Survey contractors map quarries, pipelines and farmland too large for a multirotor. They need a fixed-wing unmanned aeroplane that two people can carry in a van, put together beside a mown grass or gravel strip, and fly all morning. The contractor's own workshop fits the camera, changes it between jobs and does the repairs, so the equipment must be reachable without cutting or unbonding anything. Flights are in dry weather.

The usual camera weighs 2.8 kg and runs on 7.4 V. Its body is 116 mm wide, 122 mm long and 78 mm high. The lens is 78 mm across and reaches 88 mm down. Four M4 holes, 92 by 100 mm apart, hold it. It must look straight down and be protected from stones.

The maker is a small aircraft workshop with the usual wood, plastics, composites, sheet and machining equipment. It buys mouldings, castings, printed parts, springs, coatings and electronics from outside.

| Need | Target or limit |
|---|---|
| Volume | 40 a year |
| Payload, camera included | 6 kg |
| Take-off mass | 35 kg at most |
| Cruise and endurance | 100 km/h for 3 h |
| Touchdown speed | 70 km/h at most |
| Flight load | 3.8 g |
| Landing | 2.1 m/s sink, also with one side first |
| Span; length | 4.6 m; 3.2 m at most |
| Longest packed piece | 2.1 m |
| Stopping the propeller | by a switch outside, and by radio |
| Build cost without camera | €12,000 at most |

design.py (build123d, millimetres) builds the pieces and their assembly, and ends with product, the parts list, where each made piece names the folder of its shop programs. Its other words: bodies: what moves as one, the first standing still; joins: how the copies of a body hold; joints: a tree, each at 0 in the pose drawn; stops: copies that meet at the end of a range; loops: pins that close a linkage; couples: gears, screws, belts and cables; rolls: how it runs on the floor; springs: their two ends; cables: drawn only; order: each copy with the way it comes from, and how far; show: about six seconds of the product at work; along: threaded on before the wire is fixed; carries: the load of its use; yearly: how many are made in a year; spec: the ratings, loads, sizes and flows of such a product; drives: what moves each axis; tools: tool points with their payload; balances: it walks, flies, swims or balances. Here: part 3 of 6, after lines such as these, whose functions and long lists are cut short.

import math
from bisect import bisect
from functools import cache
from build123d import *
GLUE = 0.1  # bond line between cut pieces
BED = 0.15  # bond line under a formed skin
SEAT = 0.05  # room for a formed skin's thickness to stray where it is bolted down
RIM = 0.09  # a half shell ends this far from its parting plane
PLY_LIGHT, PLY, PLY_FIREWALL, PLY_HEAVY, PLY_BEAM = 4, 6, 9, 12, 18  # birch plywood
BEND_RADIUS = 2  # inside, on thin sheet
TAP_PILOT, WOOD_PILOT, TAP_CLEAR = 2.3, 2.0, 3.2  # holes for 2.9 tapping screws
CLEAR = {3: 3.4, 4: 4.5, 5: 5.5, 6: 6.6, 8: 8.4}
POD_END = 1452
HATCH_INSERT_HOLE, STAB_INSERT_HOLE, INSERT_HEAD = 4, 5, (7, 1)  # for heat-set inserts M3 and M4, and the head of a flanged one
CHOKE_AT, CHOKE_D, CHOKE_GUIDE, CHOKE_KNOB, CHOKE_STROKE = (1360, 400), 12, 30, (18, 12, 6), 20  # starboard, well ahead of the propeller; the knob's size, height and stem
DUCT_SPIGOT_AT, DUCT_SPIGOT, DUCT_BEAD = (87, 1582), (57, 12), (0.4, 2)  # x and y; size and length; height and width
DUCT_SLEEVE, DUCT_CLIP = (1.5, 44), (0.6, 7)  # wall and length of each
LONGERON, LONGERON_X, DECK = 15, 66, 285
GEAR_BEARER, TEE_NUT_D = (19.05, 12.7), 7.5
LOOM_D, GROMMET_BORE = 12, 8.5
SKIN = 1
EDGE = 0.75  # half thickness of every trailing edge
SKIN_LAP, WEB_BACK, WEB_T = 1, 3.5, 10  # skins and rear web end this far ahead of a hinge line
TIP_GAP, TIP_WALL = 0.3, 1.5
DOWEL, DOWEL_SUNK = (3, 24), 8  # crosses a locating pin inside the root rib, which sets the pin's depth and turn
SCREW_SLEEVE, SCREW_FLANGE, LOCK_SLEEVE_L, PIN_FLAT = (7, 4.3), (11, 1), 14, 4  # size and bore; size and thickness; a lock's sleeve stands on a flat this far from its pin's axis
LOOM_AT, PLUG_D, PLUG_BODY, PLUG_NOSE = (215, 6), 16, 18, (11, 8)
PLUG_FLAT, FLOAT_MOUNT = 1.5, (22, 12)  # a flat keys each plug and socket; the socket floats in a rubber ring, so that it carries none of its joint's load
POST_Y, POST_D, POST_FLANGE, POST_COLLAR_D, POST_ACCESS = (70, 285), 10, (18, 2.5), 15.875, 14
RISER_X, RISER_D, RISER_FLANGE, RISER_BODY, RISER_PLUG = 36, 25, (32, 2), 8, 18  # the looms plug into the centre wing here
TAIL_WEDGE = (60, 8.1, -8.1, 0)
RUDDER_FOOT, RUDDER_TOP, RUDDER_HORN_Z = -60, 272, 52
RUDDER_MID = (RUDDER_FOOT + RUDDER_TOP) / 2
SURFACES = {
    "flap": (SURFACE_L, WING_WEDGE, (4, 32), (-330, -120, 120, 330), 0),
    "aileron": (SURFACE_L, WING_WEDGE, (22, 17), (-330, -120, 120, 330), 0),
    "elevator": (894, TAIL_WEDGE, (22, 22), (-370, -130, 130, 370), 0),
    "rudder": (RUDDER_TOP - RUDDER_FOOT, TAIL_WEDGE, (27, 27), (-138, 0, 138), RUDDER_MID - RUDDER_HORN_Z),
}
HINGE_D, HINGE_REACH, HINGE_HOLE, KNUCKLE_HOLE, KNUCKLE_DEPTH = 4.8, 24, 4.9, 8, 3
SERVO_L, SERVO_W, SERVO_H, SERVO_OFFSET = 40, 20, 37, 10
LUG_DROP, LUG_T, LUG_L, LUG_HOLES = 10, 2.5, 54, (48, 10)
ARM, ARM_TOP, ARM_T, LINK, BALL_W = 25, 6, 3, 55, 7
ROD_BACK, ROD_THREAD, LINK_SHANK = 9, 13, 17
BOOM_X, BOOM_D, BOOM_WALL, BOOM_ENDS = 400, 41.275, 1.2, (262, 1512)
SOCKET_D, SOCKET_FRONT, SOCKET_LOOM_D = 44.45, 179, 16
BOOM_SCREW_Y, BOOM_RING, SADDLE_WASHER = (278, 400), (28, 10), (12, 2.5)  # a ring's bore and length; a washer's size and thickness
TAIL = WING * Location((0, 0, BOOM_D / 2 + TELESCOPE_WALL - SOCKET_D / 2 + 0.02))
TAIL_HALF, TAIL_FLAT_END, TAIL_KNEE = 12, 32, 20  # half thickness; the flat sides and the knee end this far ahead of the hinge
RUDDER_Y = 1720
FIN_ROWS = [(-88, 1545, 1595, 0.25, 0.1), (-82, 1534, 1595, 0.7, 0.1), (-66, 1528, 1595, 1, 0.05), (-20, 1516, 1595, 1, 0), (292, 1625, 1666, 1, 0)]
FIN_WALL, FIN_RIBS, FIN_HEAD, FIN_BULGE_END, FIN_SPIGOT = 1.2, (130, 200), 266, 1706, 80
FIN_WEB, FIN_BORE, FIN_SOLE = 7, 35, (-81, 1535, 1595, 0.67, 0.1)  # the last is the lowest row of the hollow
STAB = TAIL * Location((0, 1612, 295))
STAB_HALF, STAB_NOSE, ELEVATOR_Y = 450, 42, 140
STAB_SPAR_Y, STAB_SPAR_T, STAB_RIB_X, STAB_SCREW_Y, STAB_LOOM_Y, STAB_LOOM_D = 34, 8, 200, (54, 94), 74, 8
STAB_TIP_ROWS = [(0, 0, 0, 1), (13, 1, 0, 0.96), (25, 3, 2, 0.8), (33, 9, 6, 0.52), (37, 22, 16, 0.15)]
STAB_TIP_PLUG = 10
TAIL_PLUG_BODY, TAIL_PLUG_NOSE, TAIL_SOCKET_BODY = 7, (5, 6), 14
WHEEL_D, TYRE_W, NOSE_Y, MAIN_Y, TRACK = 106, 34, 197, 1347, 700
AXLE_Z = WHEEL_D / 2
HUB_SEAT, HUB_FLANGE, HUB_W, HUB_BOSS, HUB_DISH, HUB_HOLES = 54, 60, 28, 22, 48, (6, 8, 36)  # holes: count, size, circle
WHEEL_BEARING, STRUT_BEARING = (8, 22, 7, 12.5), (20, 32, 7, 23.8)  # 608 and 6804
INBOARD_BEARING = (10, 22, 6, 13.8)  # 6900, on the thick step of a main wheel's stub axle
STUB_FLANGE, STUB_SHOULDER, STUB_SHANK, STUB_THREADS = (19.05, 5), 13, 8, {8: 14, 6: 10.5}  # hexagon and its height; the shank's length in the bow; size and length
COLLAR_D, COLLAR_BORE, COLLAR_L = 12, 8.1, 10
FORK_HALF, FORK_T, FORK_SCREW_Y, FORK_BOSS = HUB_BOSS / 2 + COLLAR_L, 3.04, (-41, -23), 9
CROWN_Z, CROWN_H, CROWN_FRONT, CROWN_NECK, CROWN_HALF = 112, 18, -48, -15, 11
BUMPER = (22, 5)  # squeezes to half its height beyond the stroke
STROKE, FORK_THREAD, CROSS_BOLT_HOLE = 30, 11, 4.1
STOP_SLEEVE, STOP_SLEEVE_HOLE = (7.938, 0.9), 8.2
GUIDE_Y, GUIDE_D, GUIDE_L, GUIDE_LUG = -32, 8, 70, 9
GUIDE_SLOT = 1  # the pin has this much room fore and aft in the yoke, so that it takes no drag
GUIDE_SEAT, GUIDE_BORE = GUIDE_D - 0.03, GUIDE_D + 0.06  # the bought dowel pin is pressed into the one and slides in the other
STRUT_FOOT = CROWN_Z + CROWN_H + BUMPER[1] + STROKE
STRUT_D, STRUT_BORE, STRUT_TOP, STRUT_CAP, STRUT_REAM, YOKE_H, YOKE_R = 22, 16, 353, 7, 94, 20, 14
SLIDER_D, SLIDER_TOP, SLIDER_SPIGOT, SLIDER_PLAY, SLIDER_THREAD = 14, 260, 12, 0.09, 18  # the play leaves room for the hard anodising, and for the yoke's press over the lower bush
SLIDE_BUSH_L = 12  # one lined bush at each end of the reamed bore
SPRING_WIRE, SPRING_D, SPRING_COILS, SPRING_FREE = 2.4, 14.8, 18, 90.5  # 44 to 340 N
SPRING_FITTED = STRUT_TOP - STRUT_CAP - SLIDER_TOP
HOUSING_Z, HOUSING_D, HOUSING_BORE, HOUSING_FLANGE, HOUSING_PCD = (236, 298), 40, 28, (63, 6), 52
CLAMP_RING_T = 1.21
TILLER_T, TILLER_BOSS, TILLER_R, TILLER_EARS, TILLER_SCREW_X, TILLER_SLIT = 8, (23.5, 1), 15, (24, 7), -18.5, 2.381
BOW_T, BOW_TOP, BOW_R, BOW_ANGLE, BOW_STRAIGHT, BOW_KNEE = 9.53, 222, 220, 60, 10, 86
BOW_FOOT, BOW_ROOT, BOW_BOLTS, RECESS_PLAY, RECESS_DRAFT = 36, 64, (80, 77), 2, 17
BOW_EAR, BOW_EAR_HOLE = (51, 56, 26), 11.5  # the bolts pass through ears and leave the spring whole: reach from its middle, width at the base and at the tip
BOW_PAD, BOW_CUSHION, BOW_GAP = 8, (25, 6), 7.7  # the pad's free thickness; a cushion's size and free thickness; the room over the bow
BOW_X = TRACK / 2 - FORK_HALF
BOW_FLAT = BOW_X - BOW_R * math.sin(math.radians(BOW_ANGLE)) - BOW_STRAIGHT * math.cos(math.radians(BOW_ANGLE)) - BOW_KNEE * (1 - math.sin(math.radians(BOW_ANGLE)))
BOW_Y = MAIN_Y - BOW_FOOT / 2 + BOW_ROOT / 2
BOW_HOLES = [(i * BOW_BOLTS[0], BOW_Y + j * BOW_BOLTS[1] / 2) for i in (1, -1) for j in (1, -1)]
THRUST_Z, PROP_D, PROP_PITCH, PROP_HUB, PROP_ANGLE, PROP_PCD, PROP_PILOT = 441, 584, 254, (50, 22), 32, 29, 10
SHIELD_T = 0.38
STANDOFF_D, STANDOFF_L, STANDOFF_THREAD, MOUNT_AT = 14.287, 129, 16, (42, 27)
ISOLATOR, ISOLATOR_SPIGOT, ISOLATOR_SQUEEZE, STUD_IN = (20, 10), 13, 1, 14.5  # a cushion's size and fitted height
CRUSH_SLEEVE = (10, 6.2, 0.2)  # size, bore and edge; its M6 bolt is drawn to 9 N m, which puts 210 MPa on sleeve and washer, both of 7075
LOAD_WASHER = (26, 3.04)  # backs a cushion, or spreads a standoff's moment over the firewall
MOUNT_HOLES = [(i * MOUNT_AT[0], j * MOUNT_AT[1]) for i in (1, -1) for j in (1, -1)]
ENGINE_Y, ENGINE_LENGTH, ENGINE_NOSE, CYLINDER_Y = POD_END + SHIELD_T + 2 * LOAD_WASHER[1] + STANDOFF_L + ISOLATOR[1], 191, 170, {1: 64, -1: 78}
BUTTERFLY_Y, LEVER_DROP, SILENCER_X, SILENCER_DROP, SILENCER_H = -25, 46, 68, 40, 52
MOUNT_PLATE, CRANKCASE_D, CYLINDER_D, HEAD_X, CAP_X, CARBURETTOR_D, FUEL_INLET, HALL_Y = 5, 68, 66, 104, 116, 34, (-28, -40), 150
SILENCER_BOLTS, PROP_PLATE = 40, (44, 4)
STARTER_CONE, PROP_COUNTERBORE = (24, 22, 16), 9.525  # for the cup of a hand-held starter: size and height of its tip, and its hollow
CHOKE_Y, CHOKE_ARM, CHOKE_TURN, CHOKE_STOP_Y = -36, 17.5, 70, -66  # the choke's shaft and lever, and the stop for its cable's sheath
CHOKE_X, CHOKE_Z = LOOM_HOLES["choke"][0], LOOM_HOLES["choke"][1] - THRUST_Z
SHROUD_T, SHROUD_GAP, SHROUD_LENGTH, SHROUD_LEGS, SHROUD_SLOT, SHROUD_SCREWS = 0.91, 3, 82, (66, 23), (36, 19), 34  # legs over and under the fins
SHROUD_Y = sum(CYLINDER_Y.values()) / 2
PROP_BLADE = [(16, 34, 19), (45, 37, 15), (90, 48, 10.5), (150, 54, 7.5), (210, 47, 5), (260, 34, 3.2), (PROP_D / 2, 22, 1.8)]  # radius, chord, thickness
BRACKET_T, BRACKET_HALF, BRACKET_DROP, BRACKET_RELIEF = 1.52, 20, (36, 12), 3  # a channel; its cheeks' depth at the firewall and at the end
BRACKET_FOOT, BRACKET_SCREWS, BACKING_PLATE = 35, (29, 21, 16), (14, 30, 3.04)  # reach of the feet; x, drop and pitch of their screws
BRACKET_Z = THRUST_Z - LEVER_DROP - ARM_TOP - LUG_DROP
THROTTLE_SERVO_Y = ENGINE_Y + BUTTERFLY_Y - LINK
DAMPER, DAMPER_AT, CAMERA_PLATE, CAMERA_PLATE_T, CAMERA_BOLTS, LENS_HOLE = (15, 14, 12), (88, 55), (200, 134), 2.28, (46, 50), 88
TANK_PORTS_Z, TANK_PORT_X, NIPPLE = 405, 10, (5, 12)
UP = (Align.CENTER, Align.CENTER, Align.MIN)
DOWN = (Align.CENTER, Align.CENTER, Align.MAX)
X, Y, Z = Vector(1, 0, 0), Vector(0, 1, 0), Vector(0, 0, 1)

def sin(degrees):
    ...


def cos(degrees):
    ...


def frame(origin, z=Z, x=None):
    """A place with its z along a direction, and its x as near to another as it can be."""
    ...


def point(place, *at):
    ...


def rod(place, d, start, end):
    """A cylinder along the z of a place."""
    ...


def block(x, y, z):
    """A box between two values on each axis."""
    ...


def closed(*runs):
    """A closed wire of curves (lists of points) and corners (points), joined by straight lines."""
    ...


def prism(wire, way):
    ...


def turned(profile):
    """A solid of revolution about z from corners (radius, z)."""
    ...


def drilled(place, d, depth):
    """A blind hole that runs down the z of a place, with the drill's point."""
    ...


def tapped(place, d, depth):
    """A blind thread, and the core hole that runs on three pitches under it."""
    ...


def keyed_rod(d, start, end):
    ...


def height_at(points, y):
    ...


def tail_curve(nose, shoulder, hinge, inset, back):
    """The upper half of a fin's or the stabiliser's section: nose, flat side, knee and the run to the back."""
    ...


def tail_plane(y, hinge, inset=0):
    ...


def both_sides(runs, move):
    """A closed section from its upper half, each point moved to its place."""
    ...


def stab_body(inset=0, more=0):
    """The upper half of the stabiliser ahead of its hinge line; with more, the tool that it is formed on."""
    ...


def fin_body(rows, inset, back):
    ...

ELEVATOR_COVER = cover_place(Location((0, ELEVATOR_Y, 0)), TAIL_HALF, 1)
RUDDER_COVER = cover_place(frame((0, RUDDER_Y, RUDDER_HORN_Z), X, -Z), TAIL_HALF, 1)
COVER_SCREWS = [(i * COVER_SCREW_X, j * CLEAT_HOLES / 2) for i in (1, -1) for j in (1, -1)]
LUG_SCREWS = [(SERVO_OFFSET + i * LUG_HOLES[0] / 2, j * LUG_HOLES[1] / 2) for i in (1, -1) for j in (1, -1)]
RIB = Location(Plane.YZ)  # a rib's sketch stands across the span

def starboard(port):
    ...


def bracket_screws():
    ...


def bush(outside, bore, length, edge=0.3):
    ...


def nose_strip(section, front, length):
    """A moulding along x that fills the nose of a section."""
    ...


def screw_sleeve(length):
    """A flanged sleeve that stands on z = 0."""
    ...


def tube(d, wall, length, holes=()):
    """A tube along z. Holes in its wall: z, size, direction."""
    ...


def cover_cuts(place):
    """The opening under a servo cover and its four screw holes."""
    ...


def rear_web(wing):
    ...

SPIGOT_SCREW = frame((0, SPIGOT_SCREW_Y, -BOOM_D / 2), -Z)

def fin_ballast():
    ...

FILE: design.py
@cache
def make_port_fin():
    r, spigot, start = BOOM_D / 2, BOOM_D / 2 - BOOM_WALL - 0.15, BOOM_ENDS[1] + GLUE
    web, stab = RUDDER_Y - WEB_BACK, TAIL.inverse() * STAB
    about_boom = frame((0, 0, 0), Y, Z)
    dome = [Vector(r * cos(a), 0, FIN_BULGE_END - 40 + 40 * sin(a)) for a in range(0, 91, 15)]
    bulge = closed(dome, *(Vector(x, 0, y) for x, y in ((0, start - FIN_SPIGOT), (spigot - 1, start - FIN_SPIGOT), (spigot, start - FIN_SPIGOT + 2), (spigot, start), (r, start))))
    with BuildPart() as room:
        add(fin_body([FIN_SOLE, *FIN_ROWS[2:]], FIN_WALL, web - FIN_WEB))
        add(block((-20, 20), (1500, 1800), (FIN_HEAD, 400)), mode=Mode.SUBTRACT)
        for z in FIN_RIBS:  # ribs, with a way for the elevator's lead
            add(block((-20, 20), (1500, 1800), (z, z + FIN_WALL)) - block((-6, 6), (1640, 1698), (z - 1, z + 3)), mode=Mode.SUBTRACT)
        add([rod(RUDDER_COVER * Location(at), 8, 0, 2 * TAIL_HALF) for at in COVER_SCREWS], mode=Mode.SUBTRACT)  # pillars from wall to wall
        add([rod(at, 10, -2 * TAIL_HALF, 0) for at in fin_ballast()], mode=Mode.SUBTRACT)
    with BuildPart() as fin:
        add(fin_body(FIN_ROWS, 0, RUDDER_Y - SKIN_LAP))
        tab = [Vector(s * tail_plane(y, RUDDER_Y), y, RUDDER_TOP + 2) for y, s in ((web - 6, 1), (stab.position.Y + ELEVATOR_Y - 3, 1), (stab.position.Y + ELEVATOR_Y - 3, -1), (web - 6, -1))]
        add(prism(closed(*tab), Z * (FIN_ROWS[-1][0] - RUDDER_TOP - 3)))
        add(Solid.revolve(Face(bulge), 360, Axis.Z).moved(about_boom))
        add(room.part, mode=Mode.SUBTRACT)
        add(drilled(frame((0, start - FIN_SPIGOT, 0), -Y), FIN_BORE, FIN_SPIGOT + FIN_BULGE_END - start - 42), mode=Mode.SUBTRACT)
        add(rod(SPIGOT_SCREW, 8, -10, -2.2))
        add([rod(SPIGOT_SCREW, TAP_PILOT, -11, 0), *(rod(at, STAB_INSERT_HOLE, -14, 1) for at in fin_ballast())], mode=Mode.SUBTRACT)
        add(stab_body().mirror(Plane.XY).moved(stab * Location((0, 0, -SEAT))), mode=Mode.SUBTRACT)  # the stabiliser's saddle
        add([rod(stab * Location((0, y, -TAIL_HALF)), d, -depth, 1) for y in STAB_SCREW_Y for d, depth in ((STAB_INSERT_HOLE, 14), (INSERT_HEAD[0] + 2 * GLUE, INSERT_HEAD[1]))], mode=Mode.SUBTRACT)
        add(rod(stab * Location((0, STAB_LOOM_Y, 0)), STAB_LOOM_D, -40, 0), mode=Mode.SUBTRACT)
        for z in SURFACES["rudder"][3]:
            at = frame((0, RUDDER_Y, RUDDER_MID + z), Y)
            add([rod(at, HINGE_HOLE + GLUE, -20, 1), rod(at, KNUCKLE_HOLE, -WEB_BACK, 1)], mode=Mode.SUBTRACT)
        add(cover_cuts(RUDDER_COVER).sort_by(SortBy.VOLUME)[-1], mode=Mode.SUBTRACT)
        add([rod(RUDDER_COVER * Location(at), TAP_PILOT, -1, TAIL_HALF + 0.5) for at in COVER_SCREWS], mode=Mode.SUBTRACT)
    return fin.part


def make_starboard_fin():
    return starboard(make_port_fin())


def stab_holes(side):
    holes = [((s * BOOM_X, y), SCREW_SLEEVE[0] + 2 * GLUE) for y in STAB_SCREW_Y for s in (1, -1)]
    return holes + [((-BOOM_X, STAB_LOOM_Y), STAB_LOOM_D)] * (side < 0)


def stab_form(side, *sizes):
    return stab_body(*sizes) if side > 0 else stab_body(*sizes).mirror(Plane.XY)


def stab_skin(side):
    with BuildPart() as skin:
        add(stab_form(side))
        add(stab_form(side, SKIN, 12), mode=Mode.SUBTRACT)
        add(block((-500, 500), (-50, 200), sorted((side * RIM, -side * 50))), mode=Mode.SUBTRACT)
        add([rod(Location(at), d, -20, 20) for at, d in stab_holes(side)], mode=Mode.SUBTRACT)
        if side < 0:
            add(cover_cuts(ELEVATOR_COVER), mode=Mode.SUBTRACT)
    return skin.part


def make_stabiliser_upper_skin():
    return stab_skin(1)


def make_stabiliser_lower_skin():
    return stab_skin(-1)


def stab_spar_half():
    return round(height_at(tail_curve(0, STAB_NOSE, ELEVATOR_Y, SKIN + GLUE, ELEVATOR_Y)[0], STAB_SPAR_Y), 1)


def make_stabiliser_spar():
    with BuildPart() as spar:
        Box(2 * STAB_HALF, STAB_SPAR_T, 2 * stab_spar_half())
    return spar.part


def make_stabiliser_nose_strip():
    return nose_strip(Face(both_sides(tail_curve(0, STAB_NOSE, ELEVATOR_Y, SKIN + BED, ELEVATOR_Y), Vector)), SKIN + BED, 2 * STAB_HALF - 2)


def make_stabiliser_web():
    return rear_web(False)


def stab_bay(inset):
    """The section between the stabiliser's spar and its rear web."""
    _, knee, back = tail_curve(0, STAB_NOSE, ELEVATOR_Y, inset, ELEVATOR_Y - WEB_BACK - WEB_T - GLUE)
    return Face(both_sides([[Vector(0, STAB_SPAR_Y + STAB_SPAR_T + GLUE, knee[0].Z)], knee, back], Vector))


def make_stabiliser_rib():
    with BuildPart() as piece:
        with BuildSketch():
            add(stab_bay(SKIN + GLUE))
            with Locations((STAB_LOOM_Y + 6, 0)):
                SlotOverall(56, 11, mode=Mode.SUBTRACT)
        extrude(amount=PLY_LIGHT / 2, both=True)
    return piece.part


def make_stabiliser_block():  # the hard rib over a fin
    with BuildPart() as piece:
        with BuildSketch():
            add(stab_bay(SKIN + GLUE))
            with Locations((STAB_LOOM_Y, -TAIL_HALF)):
                SlotOverall(34, STAB_LOOM_D, rotation=90, mode=Mode.SUBTRACT)
        extrude(amount=PLY_BEAM / 2, both=True)
        add([rod(frame((y, 0, 0), Y), SCREW_SLEEVE[0] + GLUE, -20, 20) for y in STAB_SCREW_Y], mode=Mode.SUBTRACT)
    return piece.part


def make_stabiliser_sleeve():  # stands on the head of an insert in the fin
    return screw_sleeve(2 * TAIL_HALF)


def make_stabiliser_tip():
    chord, sections, rooms = ELEVATOR_Y + TAIL_WEDGE[0], [], []
    front, knee, _ = tail_curve(0, STAB_NOSE, ELEVATOR_Y, 0, chord)
    for x, nose, tail, thick in STAB_TIP_ROWS:
        def move(y, z, shift=0):
            return Vector(x + shift, nose + y * (chord - nose - tail) / chord, z * thick)

        sections.append(both_sides([front, knee, [Vector(0, ELEVATOR_Y, TAIL_WEDGE[1])], [Vector(0, chord, EDGE / thick)]], move))
        if thick > 0.6:
            rooms.append(both_sides(tail_curve(0, STAB_NOSE, ELEVATOR_Y, TIP_WALL / thick, chord - 26), lambda y, z: move(y, z, TIP_WALL * (x == 0))))
    with BuildPart() as tip:
        add(Solid.make_loft(sections))
        add(Solid.make_loft(rooms), mode=Mode.SUBTRACT)
        add(Solid.extrude(stab_bay(SKIN + GLUE), Z * -(STAB_TIP_PLUG + 1)).moved(RIB * Location((0, 0, 1))))
        with BuildSketch(Plane.YZ.offset(-STAB_TIP_PLUG)):
            with Locations((STAB_LOOM_Y + 8, 0)):
                SlotOverall(70, 14)
        extrude(amount=STAB_TIP_PLUG + 2 * TIP_WALL, mode=Mode.SUBTRACT)
    return tip.part


# ---------------------------------------------------------------- landing gear

def bow_foot():
    """Height at which the bow's foot becomes upright."""
    return BOW_TOP - BOW_R * (1 - cos(BOW_ANGLE)) - BOW_STRAIGHT * sin(BOW_ANGLE) - BOW_KNEE * cos(BOW_ANGLE)


def bow_ears():
    reach, base, tip = BOW_EAR
    with BuildSketch() as ears:
        for s in (1, -1):
            half = [(s * BOW_BOLTS[0] + x / 2, y) for x, y in ((base, BOW_ROOT / 2), (tip, reach), (-tip, reach), (-base, BOW_ROOT / 2))]
            Polygon(*half, *((x, -y) for x, y in half[::-1]), align=None)
        fillet([v for v in ears.vertices() if abs(v.Y) > reach - 1], 9)
    return ears.sketch


def make_main_bow():  # about the middle of its top face; 420 MPa at most when 35 kg sink at 2.1 m/s
    front, axle = -BOW_ROOT / 2, AXLE_Z - BOW_TOP
    with BuildPart() as leg:
        with BuildSketch(Plane.XZ.offset(-front)):
            with BuildLine():
                for inset in (0, BOW_T):
                    top = Line((0, -inset), (BOW_FLAT, -inset))
                    arc = JernArc(top @ 1, top % 1, BOW_R - inset, -BOW_ANGLE)
                    straight = Line(arc @ 1, arc @ 1 + (arc % 1) * BOW_STRAIGHT)
                    knee = JernArc(straight @ 1, straight % 1, BOW_KNEE - inset, BOW_ANGLE - 90)
                    Line(knee @ 1, (BOW_X - inset, axle - BOW_FOOT))
                Line((0, 0), (0, -BOW_T))
                Line((BOW_X, axle - BOW_FOOT), (BOW_X - BOW_T, axle - BOW_FOOT))
            make_face()
        extrude(amount=BOW_ROOT, dir=Y)
        taper = []  # the trailing edge runs in along the large arc
        for k in range(9):
            turn, edge = BOW_ANGLE * k / 8, front + BOW_ROOT + (BOW_FOOT - BOW_ROOT) * k / 8
            taper.append(closed(*(Vector(BOW_FLAT + r * sin(turn), y, r * cos(turn) - BOW_R) for r, y in ((BOW_R + 5, edge), (BOW_R + 5, BOW_ROOT), (BOW_R - 15, BOW_ROOT), (BOW_R - 15, edge)))))
        add(Solid.make_loft(taper), mode=Mode.SUBTRACT)
        add(prism(taper[-1], Vector(cos(BOW_ANGLE), 0, -sin(BOW_ANGLE)) * 20), mode=Mode.SUBTRACT)
        with BuildSketch(Plane.YZ.offset(BOW_X - 50)):
            waist = -BOW_R * (1 - cos(BOW_ANGLE)) - 8
            Polygon((front - 5, axle), (front - 5, axle - 50), (BOW_ROOT, axle - 50), (BOW_ROOT, waist), (front + BOW_FOOT, waist), (front + BOW_FOOT, axle), align=None)
            with Locations((front + BOW_FOOT / 2, axle)):
                Circle(BOW_FOOT / 2, mode=Mode.SUBTRACT)
                Circle(INBOARD_BEARING[0] / 2)
        extrude(amount=60, mode=Mode.SUBTRACT)
        mirror(about=Plane.YZ)
        extrude(bow_ears(), BOW_T, -Z)
        add([rod(Location((x, y - BOW_Y, 0)), BOW_EAR_HOLE, -20, 1) for x, y in BOW_HOLES], mode=Mode.SUBTRACT)
    return leg.part


def make_bow_pad():  # 70 Shore; a landing on one wheel puts 2 MPa on it and on the belly over it. Drawn free
    with BuildPart() as pad:
        with BuildSketch():
            RectangleRounded(GEAR_BEARER[0], 2 * BOW_EAR[0], 4)
            with GridLocations(0, BOW_BOLTS[1], 1, 2):
                Circle(CRUSH_SLEEVE[0] / 2 + GLUE, mode=Mode.SUBTRACT)
        extrude(amount=BOW_PAD)
    return pad.part

def stub_profiles():
    """The wheel's end and the bow's end of a stub axle, each from its tip to the flange; z = 0 on the bow."""
    thick, thin, seat = INBOARD_BEARING[0] / 2 - 0.005, WHEEL_BEARING[0] / 2 - 0.005, FORK_HALF + HUB_BOSS / 2 - WHEEL_BEARING[2]
    shoulder, neck = 2 * FORK_HALF - seat - INBOARD_BEARING[2], seat + WHEEL_BEARING[2] - 0.5
    tip, foot, shank = neck + STUB_THREADS[6], -STUB_SHANK - STUB_THREADS[8], thick - 0.015
    outer = [(2.3, tip), (3, tip - 0.7), (3, neck), (thin - 0.4, neck), (thin, neck - 0.4), (thin, seat), (thick - 0.2, seat), (thick, seat - 0.2), (thick, shoulder),
             (STUB_SHOULDER / 2, shoulder), (STUB_SHOULDER / 2, STUB_FLANGE[1] + 1), (STUB_SHOULDER / 2 + 1, STUB_FLANGE[1])]
    inner = [(3.2, foot), (4, foot + 0.8), (4, -STUB_SHANK), (shank - 0.4, -STUB_SHANK), (shank, 0.4 - STUB_SHANK), (shank, 0)]
    return outer, inner


def make_main_axle():  # 1.4 kN on the cambered wheel bends it to 280 MPa at the inboard bearing; its M8 nut, at 20 N m, keeps the flange shut on the bow
    outer, inner = stub_profiles()
    with BuildPart() as axle:
        add(turned([(0, inner[0][1]), *inner, *outer[::-1], (0, outer[0][1])]))
        with BuildSketch():
            RegularPolygon(STUB_FLANGE[0] / 2, 6, major_radius=False)
        extrude(amount=STUB_FLANGE[1])
    return axle.part


def hub_profile():
    """One half of the hub, from the bore's middle to the rim's."""
    _, seat, width, _ = WHEEL_BEARING
    boss, rim, r = HUB_BOSS / 2, HUB_W / 2, seat / 2 - 0.005
    return [(9.5, boss - width), (r, boss - width), (r, boss - 0.5), (r + 0.5, boss), (HUB_DISH / 2, boss), (HUB_SEAT / 2, rim), (HUB_FLANGE / 2 - 0.5, rim), (HUB_FLANGE / 2, rim - 0.5),
            (HUB_FLANGE / 2, rim - 2), (HUB_SEAT / 2, rim - 2)]


def make_wheel_hub():
    count, d, circle = HUB_HOLES
    with BuildPart() as hub:
        add(turned(hub_profile() + [(r, -z) for r, z in hub_profile()[::-1]]))
        with PolarLocations(circle / 2, count):
            Hole(d / 2)
    return hub.part


def make_bearing_spacer():
    return bush(COLLAR_D, COLLAR_BORE, HUB_BOSS - 2 * WHEEL_BEARING[2])


def make_axle_collar():
    return bush(COLLAR_D, COLLAR_BORE, COLLAR_L)


def strut_profile():
    """The outside of the strut, upward from its foot, where the yoke's seat is knurled."""
    seat, shoulder, top = STRUT_BEARING[0] / 2, HOUSING_Z[0] - STRUT_FOOT, STRUT_TOP - STRUT_FOOT
    neck = HOUSING_Z[1] + TILLER_BOSS[1] + TILLER_T + 2 - STRUT_FOOT
    return [(seat - 0.5, 0), (seat + 0.02, 1), (seat + 0.02, YOKE_H), (STRUT_D / 2, YOKE_H), (STRUT_D / 2, shoulder), (seat, shoulder), (seat, neck), (seat - 0.2, neck + 1),
            (seat - 0.2, top - 1), (seat - 0.8, top)]


def make_strut_tube():
    top = STRUT_TOP - STRUT_FOOT
    bore = [(STOP_SLEEVE_HOLE / 2, top), (STOP_SLEEVE_HOLE / 2, top - STRUT_CAP), (STRUT_BORE / 2 - 0.25, top - STRUT_CAP), (STRUT_BORE / 2 - 0.25, STRUT_REAM), (STRUT_BORE / 2, STRUT_REAM), (STRUT_BORE / 2, 0.5), (STRUT_BORE / 2 + 0.5, 0)]
    with BuildPart() as strut:
        add(turned(strut_profile() + bore))
    return strut.part


def make_strut_spacer():  # between the inner rings
    return bush(TILLER_BOSS[0], STRUT_BEARING[0] + 0.5, HOUSING_Z[1] - HOUSING_Z[0] - 2 * STRUT_BEARING[2])


def slider_profile():
    r, spigot, top = (SLIDER_D - SLIDER_PLAY) / 2, SLIDER_SPIGOT / 2 - 0.015, SLIDER_TOP - CROWN_Z
    return [(0, 0.5), (spigot - 0.5, 0.5), (spigot, 1), (spigot, CROWN_H), (r, CROWN_H), (r, top - 1), (r - 0.4, top), (0, top)]


def make_slider():
    with BuildPart() as slider:
        add(turned(slider_profile()))
        add(tapped(Location((0, 0, SLIDER_TOP - CROWN_Z)), 6, SLIDER_THREAD), mode=Mode.SUBTRACT)
        add(rod(frame((0, 0, CROWN_H / 2), X), CROSS_BOLT_HOLE, -10, 10), mode=Mode.SUBTRACT)
    return slider.part


def make_stop_sleeve():  # the stop screw is drawn to 6 N m on it
    return tube(*STOP_SLEEVE, STRUT_TOP - SLIDER_TOP)


def make_strut_spring():
    return tube(SPRING_D, SPRING_WIRE, SPRING_FITTED)


def bored(part_height, *bores):
    """Bores along z with a lead-in at both ends: y, size."""
    return [turned([(0, 0), (d / 2 + 0.3, 0), (d / 2, 0.3), (d / 2, part_height - 0.3), (d / 2 + 0.3, part_height), (0, part_height)]).translate(Y * y) for y, d in bores]


def yoke_outline():
    with BuildSketch() as outline:
        lean = math.degrees(math.asin((YOKE_R - GUIDE_LUG) / -GUIDE_Y))
        with BuildLine():
            big = CenterArc((0, 0), YOKE_R, -lean, 180 + 2 * lean)
            small = CenterArc((0, GUIDE_Y), GUIDE_LUG, 180 + lean, 180 - 2 * lean)
            Line(big @ 1, small @ 0)
            Line(small @ 1, big @ 0)
        make_face()
    return outline.face()


def guide_slot():
    with BuildSketch() as slot:
        with Locations((0, GUIDE_Y)):
            SlotCenterToCenter(GUIDE_SLOT, GUIDE_BORE, rotation=90)
    return slot.face()


def make_guide_yoke():
    with BuildPart() as yoke:
        extrude(yoke_outline(), YOKE_H, Z)
        add(bored(YOKE_H, (0, STRUT_BEARING[0])), mode=Mode.SUBTRACT)
        extrude(guide_slot(), YOKE_H, Z, mode=Mode.SUBTRACT)
        chamfer([edge for edge in yoke.edges(Select.LAST) if edge.length < YOKE_H - 1], 0.3)
    return yoke.part


def crown_outline():
    with BuildSketch() as outline:
        with Locations((0, (CROWN_FRONT + CROWN_NECK) / 2)):
            RectangleRounded(2 * FORK_HALF, CROWN_NECK - CROWN_FRONT, 2)
        with Locations((0, CROWN_NECK / 2)):
            RectangleRounded(2 * CROWN_HALF, 2 * CROWN_HALF - CROWN_NECK, 6)
        fillet([v for v in outline.vertices() if abs(v.Y - CROWN_NECK) + abs(abs(v.X) - CROWN_HALF) < 0.01], 5)
    return outline.face()


SET_SCREW = frame((0, CROWN_FRONT, CROWN_H / 2), -Y)  # keeps the guide pin from working out


def make_fork_crown():
    with BuildPart() as crown:
        extrude(crown_outline(), CROWN_H, Z)
        add(bored(CROWN_H, (0, SLIDER_SPIGOT), (GUIDE_Y, GUIDE_SEAT)), mode=Mode.SUBTRACT)
        add(rod(SET_SCREW, 4, CROWN_FRONT - GUIDE_Y, 1), mode=Mode.SUBTRACT)
        add(rod(frame((0, 0, CROWN_H / 2), X), CROSS_BOLT_HOLE, -20, 20), mode=Mode.SUBTRACT)
        for s in (1, -1):
            for y in FORK_SCREW_Y:
                add(tapped(frame((s * FORK_HALF, y, CROWN_H / 2), X * s), 4, FORK_THREAD), mode=Mode.SUBTRACT)
    return crown.part


def make_fork_plate():  # in its sketch (y, z), about the axle
    top, foot = CROWN_Z + CROWN_H - AXLE_Z, CROWN_Z - AXLE_Z
    with BuildPart() as plate:
        with BuildSketch() as outline:
            with BuildLine():
                eye = CenterArc((0, 0), FORK_BOSS, 215, 175)
                Polyline(eye @ 1, (CROWN_NECK - 7, foot - 10), (CROWN_NECK, foot + 4), (CROWN_NECK, top), (CROWN_FRONT, top), (CROWN_FRONT, foot - 8), eye @ 0)
            make_face()
            fillet([v for v in outline.vertices() if v.Y > FORK_BOSS], 5)
            Circle(COLLAR_BORE / 2, mode=Mode.SUBTRACT)
            with Locations(*((y, top - CROWN_H / 2) for y in FORK_SCREW_Y)):
                Circle(CLEAR[4] / 2, mode=Mode.SUBTRACT)
        extrude(amount=FORK_T / 2, both=True)
    return plate.part


def housing_profile():
    """Outside and bore of the strut's housing, each upward; z = 0 is the flange's face under the floor."""
    low, high = (z - DECK for z in HOUSING_Z)
    r, flange, seat, width = HOUSING_D / 2, HOUSING_FLANGE[0] / 2, STRUT_BEARING[1] / 2 - 0.005, STRUT_BEARING[2]
    outside = [(r - 0.5, low), (r, low + 0.5), (r, -HOUSING_FLANGE[1]), (flange, -HOUSING_FLANGE[1]), (flange, 0), (r, 0), (r, high - 1), (r - 1, high)]
    bore = [(seat + 0.5, low), (seat, low + 0.5), (seat, low + width), (HOUSING_BORE / 2, low + width), (HOUSING_BORE / 2, high - width), (seat, high - width), (seat, high - 0.5), (seat + 0.5, high)]
    return outside, bore


def make_strut_housing():
    outside, bore = housing_profile()
    with BuildPart() as housing:
        add(turned(outside + bore[::-1]))
        with PolarLocations(HOUSING_PCD / 2, 4, 45):
            Hole(4 / 2)
    return housing.part


def make_clamp_ring():  # keeps the heads of the housing's screws out of the floor's wood
    with BuildPart() as ring:
        with BuildSketch():
            Circle(HOUSING_FLANGE[0] / 2)
            Circle(HOUSING_D / 2 + 0.2, mode=Mode.SUBTRACT)
            with PolarLocations(HOUSING_PCD / 2, 4, 45):
                Circle(CLEAR[4] / 2, mode=Mode.SUBTRACT)
        extrude(amount=CLAMP_RING_T)
    return ring.part


def tiller_outline():
    with BuildSketch() as outline:
        Circle(TILLER_R)
        with Locations((ARM / 2, 0)):
            SlotCenterToCenter(ARM, 10)
        with Locations((-TILLER_EARS[0] / 2, 0)):
            RectangleRounded(TILLER_EARS[0], 2 * TILLER_EARS[1], 1)
        fillet([v for v in outline.vertices() if v.X > 0 and abs(math.hypot(v.X, v.Y) - TILLER_R) < 0.01 and abs(v.Y) > 1], 4)
        fillet([v for v in outline.vertices() if v.X < 0 and abs(math.hypot(v.X, v.Y) - TILLER_R) < 0.01 and abs(v.Y) > 1], 3.5)
    return outline.face()


TILLER_SCREW = frame((TILLER_SCREW_X, TILLER_EARS[1], TILLER_T / 2), Y)  # its head faces the hatch


def make_tiller():  # clamps on the strut and holds it in its bearings
    with BuildPart() as tiller:
        extrude(tiller_outline(), TILLER_T, Z)
        Cylinder(TILLER_BOSS[0] / 2, TILLER_BOSS[1], align=DOWN)
        Hole(STRUT_BEARING[0] / 2)
        with Locations((ARM, 0)):
            Hole(3 / 2)
        add(block((-TILLER_EARS[0] - 1, 0), (-TILLER_SLIT / 2, TILLER_SLIT / 2), (-2, 10)), mode=Mode.SUBTRACT)
        add([rod(TILLER_SCREW, CLEAR[3], -TILLER_EARS[1], 8), rod(TILLER_SCREW, 3, -22, -TILLER_EARS[1])], mode=Mode.SUBTRACT)
    return tiller.part


# ---------------------------------------------------------------- power plant

def make_engine_standoff():
    with BuildPart() as standoff:
        Cylinder(STANDOFF_D / 2, STANDOFF_L, align=UP)
        chamfer(standoff.edges().filter_by(GeomType.CIRCLE), 0.5)
        add(tapped(Location((0, 0, STANDOFF_L)), 6, STANDOFF_THREAD) + tapped(frame((0, 0, 0), -Z), 6, STANDOFF_THREAD), mode=Mode.SUBTRACT)
    return standoff.part


def make_load_washer():
    with BuildPart() as washer:
        Cylinder(LOAD_WASHER[0] / 2, LOAD_WASHER[1], align=UP)
        Hole(CLEAR[6] / 2)
    return washer.part


CRUSH_SLEEVE_L = 2 * ISOLATOR[1] + MOUNT_PLATE


def make_isolator_sleeve():  # sets the rubber's squeeze, at the engine and at the main bow
    d, bore, edge = CRUSH_SLEEVE
    return bush(d, bore, CRUSH_SLEEVE_L, edge)


SHROUD_HALF, SHROUD_PLUG = CYLINDER_D / 2 + SHROUD_GAP, CYLINDER_Y[1] - SHROUD_Y


def shroud_place(side):
    """A shroud on the engine: z out of the cylinder's head, y up."""
    return frame((side * HEAD_X, SHROUD_Y, 0), X * side, Y * side)


def shroud_screws():
    return [Location((SHROUD_PLUG + s * SHROUD_SCREWS / 2, 0, 0)) for s in (1, -1)]


def make_cylinder_shroud():  # keeps the duct's air among the fins; turned round, it fits the other cylinder
    t, half, (over, under) = SHROUD_T, SHROUD_HALF, SHROUD_LEGS
    with BuildPart() as shroud:
        with BuildSketch(Plane.YZ) as section:
            Polygon((-half - t, -under), (-half, -under), (-half, 0), (half, 0), (half, -over), (half + t, -over), (half + t, t), (-half - t, t), align=None)
            fillet([v for v in section.vertices() if abs(v.Y) < 0.01], BEND_RADIUS)
            fillet([v for v in section.vertices() if abs(v.Y - t) < 0.01], BEND_RADIUS + t)
        extrude(amount=SHROUD_LENGTH / 2, both=True)
        with BuildSketch():
            with Locations((SHROUD_PLUG, (SHROUD_SLOT[1] - SHROUD_SLOT[0]) / 2)):
                SlotOverall(*SHROUD_SLOT, rotation=90)
            with Locations(*shroud_screws()):
                Circle(CLEAR[5] / 2)
        extrude(amount=t, mode=Mode.SUBTRACT)
    return shroud.part


def cone_profile():
    """The outside of the propeller's plate, from the tip of its cone."""
    r, (tip, high, _) = PROP_PLATE[0] / 2, STARTER_CONE
    return [(tip / 2, high), (r, PROP_PLATE[1] + 1), (r, 0.5), (r - 0.5, 0)]


def make_propeller_plate():  # clamps the propeller, and takes the starter's cup
    _, high, hollow = STARTER_CONE
    with BuildPart() as plate:
        add(turned([(0, high), *cone_profile(), (0, 0)]))
        Hole((PROP_PILOT + 0.1) / 2)
        add(drilled(Location((0, 0, high)), hollow, high - 2 * PROP_PLATE[1]), mode=Mode.SUBTRACT)
        with Locations(*((*at, high) for at in propeller_bolts())):
            CounterBoreHole(CLEAR[5] / 2, PROP_COUNTERBORE / 2, high - PROP_PLATE[1])
    return plate.part


BRACKET_SERVO_Y = THROTTLE_SERVO_Y - SERVO_OFFSET - POD_END - SHIELD_T
BRACKET_LEG = round(BRACKET_SERVO_Y + LUG_L / 2 + 3)


BRACKET_START = BRACKET_T + BEND_RADIUS + BRACKET_RELIEF  # the deck begins this far behind the feet, and the feet this far under the deck


def make_throttle_bracket():  # its cheeks put the servo's first mode far above the engine's 125 Hz; the top of the deck is z = 0, and the feet stand on y = 0
    t, half, start, (deep, shallow) = BRACKET_T, BRACKET_HALF, BRACKET_START, BRACKET_DROP
    with BuildPart() as bracket:
        with BuildSketch(Plane.XZ.offset(-start)) as section:
            Polygon((-half, -deep), (t - half, -deep), (t - half, -t), (half - t, -t), (half - t, -deep), (half, -deep), (half, 0), (-half, 0), align=None)
            fillet([v for v in section.vertices() if abs(v.Y + t) < 0.01], BEND_RADIUS)
            fillet([v for v in section.vertices() if abs(v.Y) < 0.01], BEND_RADIUS + t)
        extrude(amount=BRACKET_LEG - start, dir=Y)
        with BuildSketch(Plane.YZ):
            Polygon((2 * start, -deep), (BRACKET_LEG, -deep), (BRACKET_LEG, -shallow), align=None)
        extrude(amount=half, both=True, mode=Mode.SUBTRACT)
        with BuildSketch(Plane.XY.offset(-deep)) as feet:
            Polygon((half - t, 0), (BRACKET_FOOT, 0), (BRACKET_FOOT, t), (half, t), (half, start), (half - t, start), align=None)
            fillet(feet.vertices().sort_by_distance((half, t))[0], BEND_RADIUS)
            fillet(feet.vertices().sort_by_distance((half - t, 0))[0], BEND_RADIUS + t)
            mirror(about=Plane.YZ)
        extrude(amount=deep - start, dir=Z)
        with BuildSketch():
            with Locations((0, BRACKET_SERVO_Y)):
                RectangleRounded(SERVO_W + 0.6, SERVO_L + 0.6, 0.5)
                with GridLocations(*LUG_HOLES[::-1], 2, 2):
                    Circle(CLEAR[3] / 2)
        extrude(amount=-t, mode=Mode.SUBTRACT)
        add([rod(frame((x, 0, z - BRACKET_Z), Y), CLEAR[3], -1, 3) for x, z in bracket_screws()], mode=Mode.SUBTRACT)
    return bracket.part


def make_backing_plate():  # ahead of the firewall, it takes the two screws of one of the bracket's feet
    with BuildPart() as plate:
        with BuildSketch():
            RectangleRounded(*BACKING_PLATE[:2], 3)
            with GridLocations(0, BRACKET_SCREWS[2], 1, 2):
                Circle(3 / 2, mode=Mode.SUBTRACT)
        extrude(amount=BACKING_PLATE[2])
    return plate.part


# ---------------------------------------------------------------- bought parts

HEADS = {  # across, high, socket
    "ISO4762": {3: (5.5, 3, 2.5), 4: (7, 4, 3), 5: (8.5, 5, 4), 6: (10, 6, 5), 8: (13, 8, 6)},
    "ISO7380": {3: (5.7, 1.65, 2), 4: (7.6, 2.2, 2.5), 5: (9.5, 2.75, 3), 6: (10.5, 3.3, 4)},
    "TAPPING": {2.9: (5.5, 2.4, 2)},
}
LOCKNUTS = {3: (5.5, 2.4, 4), 4: (7, 3.2, 5), 6: (10, 5.2, 7), 8: (13, 6.8, 9.2)}  # across flats, hexagon, overall
WASHERS = {4: (9, 4.3, 0.8), 6: (12, 6.4, 1.6), 8: (16, 8.4, 1.6)}  # outside, bore, thickness
WEDGE_WASHER = (9, 5.4, 1.8)  # a pair, as it is sold
FASTENERS = {
    "Short tapping screw": "TAPPING 2.9x9.5", "Tapping screw": "TAPPING 2.9x13", "Board screw": "TAPPING 2.9x19",
    "Screw M3x8": "ISO4762 M3x8", "Screw M3x10": "ISO4762 M3x10", "Screw M3x12": "ISO4762 M3x12", "Screw M3x16": "ISO4762 M3x16", "Screw M4x30": "ISO4762 M4x30", "Set screw": "ISO4026 M4x12",
    "Hatch screw": "ISO7380 M3x10", "Cowl screw": "ISO7380 M3x10", "Button screw M4x12": "ISO7380 M4x12", "Baffle screw": "ISO7380 M4x16",
    "Lock screw": "ISO7380 M4x25", "Stabiliser screw": "ISO7380 M4x35",
    "Propeller bolt": "ISO4762 M5x40", "Silencer bolt": "ISO4762 M5x65", "Bolt M6x30": "ISO4762 M6x30", "Bolt M6x40": "ISO4762 M6x40", "Wing bolt": "ISO4762 M6x65",
    "Boom screw": "ISO7380 M5x12", "Shroud screw": "ISO4762 M5x10", "Engine stud": "ROD M6x55",
    "Strut stop screw": "ISO4762 M6x110", "Nose axle": "ISO4762 M8x60",
    **{f"Locknut M{d}": f"ISO10511 M{d}" for d in LOCKNUTS},
}


def fastener_size(piece):
    return [float(n) for n in FASTENERS[piece].split()[1].lstrip("M").split("x")]


def make_screw(piece):
    kind, (d, length) = FASTENERS[piece].split()[0], fastener_size(piece)
    across, high, socket = HEADS[kind][d]
    tip = [(0.3, -length), (d / 2, 2.3 - length)] if kind == "TAPPING" else [(0.4 * d, -length), (d / 2, 0.1 * d - length)]
    crown = {"ISO4762": (0.9, 0.45), "ISO7380": (0.25, 0.25), "TAPPING": (0.55, 0.33)}[kind]
    with BuildPart() as screw:
        add(turned([(0, -length), *tip, (d / 2, 0), (across / 2, 0), (across / 2, crown[0] * high), (crown[1] * across, high), (0, high)]))
        with BuildSketch(Plane.XY.offset(high)):
            RegularPolygon(socket / 2, 6, major_radius=False)
        extrude(amount=-0.55 * high, mode=Mode.SUBTRACT)
    return screw.part


def make_set_screw():
    d, length = fastener_size("Set screw")
    with BuildPart() as screw:
        Cylinder(d / 2, length, align=DOWN)
        chamfer(screw.edges().sort_by(Axis.Z)[0], 0.45)
        with BuildSketch():
            RegularPolygon(d / 4, 6, major_radius=False)
        extrude(amount=-2.5, mode=Mode.SUBTRACT)
    return screw.part


def nut(d, flats, hexagon, overall):
    with BuildPart() as piece:
        with BuildSketch():
            RegularPolygon(flats / 2, 6, major_radius=False)
        extrude(amount=hexagon)
        Cylinder(0.46 * flats, overall, align=UP)
        Hole(d / 2)
    return piece.part


def make_locknut(d):
    return nut(d, *LOCKNUTS[d])


def make_jam_nut():  # locks a ball link on its pushrod
    return nut(3, 5.5, 2.4, 2.4)


def ring(outside, bore, length, start=0):
    with BuildPart() as piece:
        add(turned([(bore / 2, start), (outside / 2, start), (outside / 2, start + length), (bore / 2, start + length)]))
    return piece.part


def make_washer(d):
    return ring(*WASHERS[d])


def make_insert():
    return ring(STAB_INSERT_HOLE, 4, 8, -8)


def make_flanged_insert():
    head, high = INSERT_HEAD
    with BuildPart() as insert:
        add([make_insert(), ring(head, 4, high, -high)])
    return insert.part


def make_hatch_insert():
    return ring(HATCH_INSERT_HOLE, 3, 6, -6)


def make_tee_nut():
    with BuildPart() as tee:
        add(turned([(3, -9), (TEE_NUT_D / 2, -9), (TEE_NUT_D / 2, 0), (9.5, 0), (9.5, 1.2), (3, 1.2)]))
    return tee.part


def make_wedge_washer():
    return ring(*WEDGE_WASHER)


def make_saddle_washer():  # z = 0 on the crown of a tube along y
    with BuildPart() as washer:
        add(ring(SADDLE_WASHER[0], CLEAR[5], SADDLE_WASHER[1] + 2, -2))
        add(rod(frame((0, 0, -SOCKET_D / 2), Y), SOCKET_D + GLUE, -10, 10), mode=Mode.SUBTRACT)
    return washer.part


def make_engine_stud():
    d, length = fastener_size("Engine stud")
    with BuildPart() as stud:
        Cylinder(d / 2, length, align=DOWN)
        chamfer(stud.edges().sort_by(Axis.Z)[0], d / 10)
    return stud.part


def dowel(d, length, edge):
    with BuildPart() as pin:
        Cylinder(d / 2, length, align=UP)
        chamfer(pin.edges().filter_by(GeomType.CIRCLE), edge)
    return pin.part


def make_guide_pin():  # passes the steering torque while the slider moves
    return dowel(GUIDE_D, GUIDE_L, 0.5)


def make_pin_dowel():
    return dowel(*DOWEL, 0.3)


def make_slide_bush():
    return ring(STRUT_BORE, SLIDER_D, SLIDE_BUSH_L)


def make_bow_cushion():  # drawn free
    return ring(BOW_CUSHION[0], CRUSH_SLEEVE[0] + 2 * GLUE, BOW_CUSHION[1])


def make_duct_sleeve():
    return ring(DUCT_SPIGOT[0] + 2 * DUCT_SLEEVE[0], DUCT_SPIGOT[0], DUCT_SLEEVE[1])


def make_duct_clip():  # its pinched ear stands along x
    bore, (band, wide) = DUCT_SPIGOT[0] + 2 * DUCT_SLEEVE[0] - 0.4, DUCT_CLIP
    with BuildPart() as clip:
        add([ring(bore + 2 * band, bore, wide), block((bore / 2 + band / 2, bore / 2 + 4), (-2, 2), (0, wide))])
        add(block((bore / 2 + band, bore / 2 + 4 - band), (band - 2, 2 - band), (0, wide)), mode=Mode.SUBTRACT)
    return clip.part


def make_bumper():
    return ring(BUMPER[0], SLIDER_D - 0.4, BUMPER[1])


def make_inner_ring(bearing):
    bore, _, width, shoulder = bearing
    return ring(shoulder, bore, width)


def make_outer_ring(bearing):
    _, outside, width, shoulder = bearing
    return ring(outside, shoulder + 0.6, width)


def make_tyre():  # its bead is bonded to the hub, since it would lift off its seat at speed
    seat, flange, bead = HUB_SEAT / 2 + GLUE / 2, HUB_FLANGE / 2 + 0.2, HUB_W / 2 - 2
    shoulder = WHEEL_D / 2 - TYRE_W / 2
    with BuildPart() as tyre:
        with BuildSketch(Plane.XZ):
            with BuildLine():
                Polyline((shoulder, TYRE_W / 2), (flange + 2, TYRE_W / 2 - 0.8), (flange, bead + 2), (flange, bead), (seat, bead),
                         (seat, -bead), (flange, -bead), (flange, -bead - 2), (flange + 2, 0.8 - TYRE_W / 2), (shoulder, -TYRE_W / 2))
                ThreePointArc((shoulder, -TYRE_W / 2), (WHEEL_D / 2, 0), (shoulder, TYRE_W / 2))
            make_face()
        revolve(axis=Axis.Z)
    return tyre.part


def make_servo():  # about its output shaft, z = 0 on top of the case
    with BuildPart() as case:
        with Locations((SERVO_OFFSET, 0, 0)):
            Box(SERVO_L, SERVO_W, SERVO_H, align=DOWN)
        fillet(case.edges().filter_by(Axis.Z), 1.5)
        with BuildSketch(Plane.XY.offset(-LUG_DROP)):
            with Locations((SERVO_OFFSET, 0)):
                RectangleRounded(LUG_L, SERVO_W - 2, 2)
            with Locations(*LUG_SCREWS):
                Circle(CLEAR[3] / 2, mode=Mode.SUBTRACT)
        extrude(amount=LUG_T)
        Cylinder(7, 1.5, align=UP)
        add(rod(Location(), 6.1, -6.1, 2), mode=Mode.SUBTRACT)
    return case.part


def lever(top, shaft, start, end):
    """An arm along x with an M3 hole at its end, on a shaft along z."""
    with BuildPart() as piece:
        with BuildSketch(Plane.XY.offset(top)):
            Circle(6)
            with Locations((ARM / 2, 0)):
                SlotCenterToCenter(ARM, 8)
            with Locations((ARM, 0)):
                Circle(3 / 2, mode=Mode.SUBTRACT)
        extrude(amount=-ARM_T)
        add(rod(Location(), shaft, start, end))
    return piece.part


def make_servo_arm():
    return lever(ARM_TOP, 6, -6, ARM_TOP)


def make_link_ball():
    with BuildPart() as ball:
        Sphere(4)
        Cylinder(2.5, BALL_W)
        Hole(3.05 / 2)
        Box(10, 10, BALL_W, mode=Mode.INTERSECT)
    return ball.part


def make_link_eye():  # its shank runs along x
    with BuildPart() as eye:
        Cylinder(5.8, 4.4)
        add(rod(frame((0, 0, 0), X), 5.4, 5, LINK_SHANK))
        Sphere(4.05, mode=Mode.SUBTRACT)
        add(rod(frame((0, 0, 0), X), 3, ROD_BACK - 2, LINK_SHANK), mode=Mode.SUBTRACT)
    return eye.part


def hinge_half(side, cheeks):
    """Half a pin hinge about the x axis; its barbed shank points to side y."""
    with BuildPart() as half:
        add(rod(frame((0, 0, 0), Y * side), HINGE_D, KNUCKLE_DEPTH, HINGE_REACH))
        for x0, x1 in cheeks:
            add([rod(frame((0, 0, 0), X), 5.6, x0, x1), block((x0, x1), sorted((0, side * (KNUCKLE_DEPTH + 0.5))), (-1, 1))])
        add(rod(frame((0, 0, 0), X), 1.5 if side > 0 else 1.56, -2.1, 2.1), mode=Mode.ADD if side > 0 else Mode.SUBTRACT)
    return half.part


def make_hinge_fork():
    return hinge_half(-1, [(-2.1, -0.85), (0.85, 2.1)])


def make_hinge_tongue():
    return hinge_half(1, [(-0.8, 0.8)])


def make_grommet():  # z = 0 on the firewall's front face
    bore, r, wall = GROMMET_BORE / 2, LOOM_D / 2, PLY_FIREWALL + SHIELD_T
    with BuildPart() as grommet:
        add(turned([(bore, -2), (r, -2), (r + 1.2, 0), (r, 0), (r, wall), (r + 2, wall), (r + 1.5, wall + 1.5), (bore, wall + 1.5)]))
    return grommet.part


def make_blanking_plug():  # z = 0 on the skin
    r = POST_ACCESS / 2
    with BuildPart() as plug:
        add(turned([(0, -4), (r - 0.7, -4), (r + 0.5, -SKIN - 0.6), (r + 0.2, -SKIN - 0.6), (r + 0.2, 0), (r + 1.5, 0), (r + 0.7, 0.7), (0, 0.9)]))
    return plug.part


def round_plug(d, body, nose):
    with BuildPart() as plug:
        Cylinder(d / 2, body, align=UP)
        Cylinder(nose[0] / 2, nose[1], align=DOWN)
        chamfer(plug.edges().sort_by(Axis.Z)[0], 0.8)
    return plug.part


def round_socket(d, body, nose):
    with BuildPart() as socket:
        Cylinder(d / 2, body, align=DOWN)
        Cylinder(nose[0] / 2 + 0.05, nose[1] + 0.5, align=DOWN, mode=Mode.SUBTRACT)
    return socket.part


def make_loom_plug():
    with BuildPart() as plug:
        add([keyed_rod(PLUG_D, 0, PLUG_BODY), keyed_rod(PLUG_NOSE[0], -PLUG_NOSE[1], 0)])
        chamfer(plug.faces().sort_by(Axis.Z)[0].edges(), 0.8)
    return plug.part


def make_loom_socket():
    with BuildPart() as socket:
        add(keyed_rod(PLUG_D, -PLUG_BODY, 0))
        add(keyed_rod(PLUG_NOSE[0] + 0.2, -PLUG_NOSE[1] - 0.5, 0), mode=Mode.SUBTRACT)
    return socket.part


def make_socket_mount():
    with BuildPart() as mount:
        add(keyed_rod(FLOAT_MOUNT[0], -FLOAT_MOUNT[1], 0))
        add(keyed_rod(PLUG_D, -FLOAT_MOUNT[1], 0), mode=Mode.SUBTRACT)
    return mount.part


def make_riser_socket():  # z = 0 on the skin, outward
    with BuildPart() as socket:
        Cylinder((RISER_D - GLUE) / 2, RISER_BODY, align=DOWN)
        Cylinder(RISER_FLANGE[0] / 2, RISER_FLANGE[1], align=UP)
        add(rod(Location(), RISER_D - 5, 2 - RISER_BODY, RISER_FLANGE[1]), mode=Mode.SUBTRACT)
    return socket.part


def make_riser_plug():
    return round_plug(RISER_D + 1, RISER_PLUG, (RISER_D - 5.1, RISER_BODY - 0.5))


def make_tail_plug():
    return round_plug(STAB_LOOM_D - GLUE, TAIL_PLUG_BODY, TAIL_PLUG_NOSE)


def make_tail_socket():
    return round_socket(STAB_LOOM_D - GLUE, TAIL_SOCKET_BODY, TAIL_PLUG_NOSE)


ALONG_Y = frame((0, 0, 0), Y, X)


def silencer_bolts(side):
    return [Vector(side * SILENCER_X, CYLINDER_Y[side] + s * SILENCER_BOLTS / 2, -SILENCER_DROP) for s in (1, -1)]


def make_engine():  # about the crank's axis, y = 0 on the mounting face
    r = CRANKCASE_D / 2
    with BuildPart() as engine:
        with BuildSketch(Plane.XZ):
            RectangleRounded(2 * MOUNT_AT[0] + 20, 2 * MOUNT_AT[1] + 20, 10)
            with Locations(*MOUNT_HOLES):
                Circle(ISOLATOR_SPIGOT / 2, mode=Mode.SUBTRACT)
        extrude(amount=-MOUNT_PLATE)
        add(turned([(0, -80), (17, -80), (20, -77), (20, -44), (CARBURETTOR_D / 2, -42), (CARBURETTOR_D / 2, 1), (r - 6, 1), (r - 6, 14), (r, 22), (r, 110), (25, 124),
                    (22, ENGINE_NOSE), (10.05, ENGINE_NOSE), (10.05, 110), (0, 110)]).moved(ALONG_Y))  # filter, carburettor, crankcase and nose
        for side, y in CYLINDER_Y.items():
            fins = [corner for x in range(40, HEAD_X, 8) for corner in ((24, x), (CYLINDER_D / 2, x), (CYLINDER_D / 2, x + 2.5), (24, x + 2.5))]
            add(turned([(0, 10), (24, 10), *fins, (24, HEAD_X), (8, HEAD_X), (8, CAP_X + 7), (0, CAP_X + 7)]).moved(frame((0, y, 0), X * side)))
            add(rod(frame((side * CAP_X, y, 0), -Z), 10, 0, 22))  # plug cap, which belongs to its lead
            add(block((side * SILENCER_X - 11, side * SILENCER_X + 11), (y - 26, y + 26), (-SILENCER_DROP, -14)))  # exhaust port
            add([rod(Location(at), 5, 0, 14) for at in silencer_bolts(side)], mode=Mode.SUBTRACT)
            add([rod(shroud_place(side) * at, 5, -10, 0) for at in shroud_screws()], mode=Mode.SUBTRACT)
        add(block((FUEL_INLET[0] - 4, -10), (FUEL_INLET[1] + NIPPLE[1], -16), (-9, 9)))  # fuel pump
        add(rod(frame((*FUEL_INLET, 0), Y), NIPPLE[0], 0, NIPPLE[1] + 1))
        add(block((-6, 6), (HALL_Y - 8, HALL_Y + 8), (-29, -15)))  # Hall sensor
        add(rod(Location((0, BUTTERFLY_Y, 0)), 11, 0.5 - LEVER_DROP, -10))
        add(rod(Location((0, BUTTERFLY_Y, 0)), 5.1, -LEVER_DROP, 10), mode=Mode.SUBTRACT)
        add(rod(Location((0, CHOKE_Y, 0)), 10, 10, CHOKE_Z - ARM_T / 2 - 0.5))
        add(rod(Location((0, CHOKE_Y, 0)), 5.1, -10, CHOKE_Z), mode=Mode.SUBTRACT)
        add(block((CHOKE_X - 5, CHOKE_X + 5), (CHOKE_STOP_Y, CHOKE_STOP_Y + 6), (5, CHOKE_Z + 5)))  # stop for the choke cable
        add(rod(frame((CHOKE_X, CHOKE_STOP_Y, CHOKE_Z), Y), 3.5, 0, 6), mode=Mode.SUBTRACT)
    return engine.part


def propeller_bolts():
    return [(PROP_PCD / 2 * cos(a), PROP_PCD / 2 * sin(a)) for a in range(45, 360, 90)]


def make_crankshaft():  # z = 0 on the propeller's seat
    with BuildPart() as shaft:
        add(rod(Location(), 20, 110.5 - ENGINE_LENGTH, 0))
        add(rod(Location(), PROP_PLATE[0], ENGINE_NOSE + 0.5 - ENGINE_LENGTH, 0))
        add(rod(Location(), PROP_PILOT - 0.04, 0, PROP_HUB[1] + PROP_PLATE[1] + 2))
        add([rod(Location(at), 5, -17, 0) for at in propeller_bolts()], mode=Mode.SUBTRACT)
    return shaft.part


def make_throttle_lever():
    return lever(0, 5, -ARM_T, LEVER_DROP + 9.5)


def make_choke_lever():  # z = 0 in the middle of its arm; a spring in the carburettor holds it open
    with BuildPart() as piece:
        with BuildSketch():
            with Locations((CHOKE_ARM / 2, 0)):
                SlotCenterToCenter(CHOKE_ARM, 7)
            with Locations((CHOKE_ARM, 0)):
                Circle(3.5 / 2, mode=Mode.SUBTRACT)
        extrude(amount=ARM_T / 2, both=True)
        Cylinder(5 / 2, CHOKE_Z + 9.5, align=DOWN)
    return piece.part


def make_choke_guide():  # z = 0 is the outside of the wall
    with BuildPart() as guide:
        Cylinder(CHOKE_D / 2, CHOKE_GUIDE, align=DOWN)
        Cylinder(CHOKE_KNOB[0] / 2, 2, align=UP)
        Hole(CHOKE_KNOB[2] / 2 + 0.05)
    return guide.part


def make_choke_knob():  # pushed home
    r, high, stem = CHOKE_KNOB[0] / 2, CHOKE_KNOB[1], CHOKE_KNOB[2] / 2
    with BuildPart() as knob:
        add(turned([(0, -CHOKE_GUIDE), (stem, -CHOKE_GUIDE), (stem, 2), (r - 4, 2), (r - 4, high - 5), (r, high - 2), (r, high + 1), (r - 1, high + 2), (0, high + 2)]))
    return knob.part


def make_silencer():  # z = 0 on the exhaust port
    with BuildPart() as silencer:
        Box(46, 62, SILENCER_H, align=DOWN)
        fillet(silencer.edges().filter_by(Axis.Y), 11)
        outlet = frame((0, 26, 18 - SILENCER_H), (0, 1, -0.6))
        add(rod(outlet, 20, 0, 46))
        add(rod(outlet, 18, 14, 46), mode=Mode.SUBTRACT)
        with GridLocations(0, SILENCER_BOLTS, 1, 2):
            Hole(CLEAR[5] / 2)
    return silencer.part


def make_isolator():  # one cushion, drawn free; z = 0 on the engine's plate
    bore, spigot = CRUSH_SLEEVE[0] / 2 + 0.03, 0.1 - MOUNT_PLATE / 2
    with BuildPart() as cushion:
        add(turned([(bore, spigot), (ISOLATOR_SPIGOT / 2, spigot), (ISOLATOR_SPIGOT / 2, 0), (ISOLATOR[0] / 2, 0), (ISOLATOR[0] / 2, ISOLATOR[1] + ISOLATOR_SQUEEZE), (bore, ISOLATOR[1] + ISOLATOR_SQUEEZE)]))
    return cushion.part


def make_damper():  # a rubber cylinder with a stud bonded to each end
    d, high, stud = DAMPER
    with BuildPart() as mount:
        Cylinder(d / 2, high, align=UP)
        add(rod(Location(), 4, -stud, high + stud))
    return mount.part


def make_propeller():  # a blade along x; it pushes the air toward +z
    sections = []
    for r, chord, thick in PROP_BLADE:
        twist = min(math.degrees(math.atan(PROP_PITCH / (2 * math.pi * r))), r / 3)
        place = Location((r, 0, PROP_HUB[1] / 2), (-twist, 0, 0))
        outline = [(0.45, 0), (0.3, -0.42), (0, -0.5), (-0.3, -0.3), (-0.55, 0.1), (-0.3, 0.36), (0, 0.46), (0.3, 0.42)]
        sections.append(Wire([Edge.make_spline([point(place, 0, u * chord, v * thick) for u, v in outline], periodic=True, parameters=list(range(9)))]))
    blade = Solid.make_loft(sections)
    with BuildPart() as propeller:
        Cylinder(PROP_HUB[0] / 2, PROP_HUB[1], align=UP)
        add([blade, blade.rotate(Axis.Z, 180)])
        Hole(PROP_PILOT / 2)
        with Locations(*propeller_bolts()):
            Hole(CLEAR[5] / 2)
    return propeller.part


def case(size, corner):
    with BuildPart() as piece:
        Box(*size, align=UP)
        fillet(piece.edges().filter_by(Axis.Y), corner)
    return piece.part
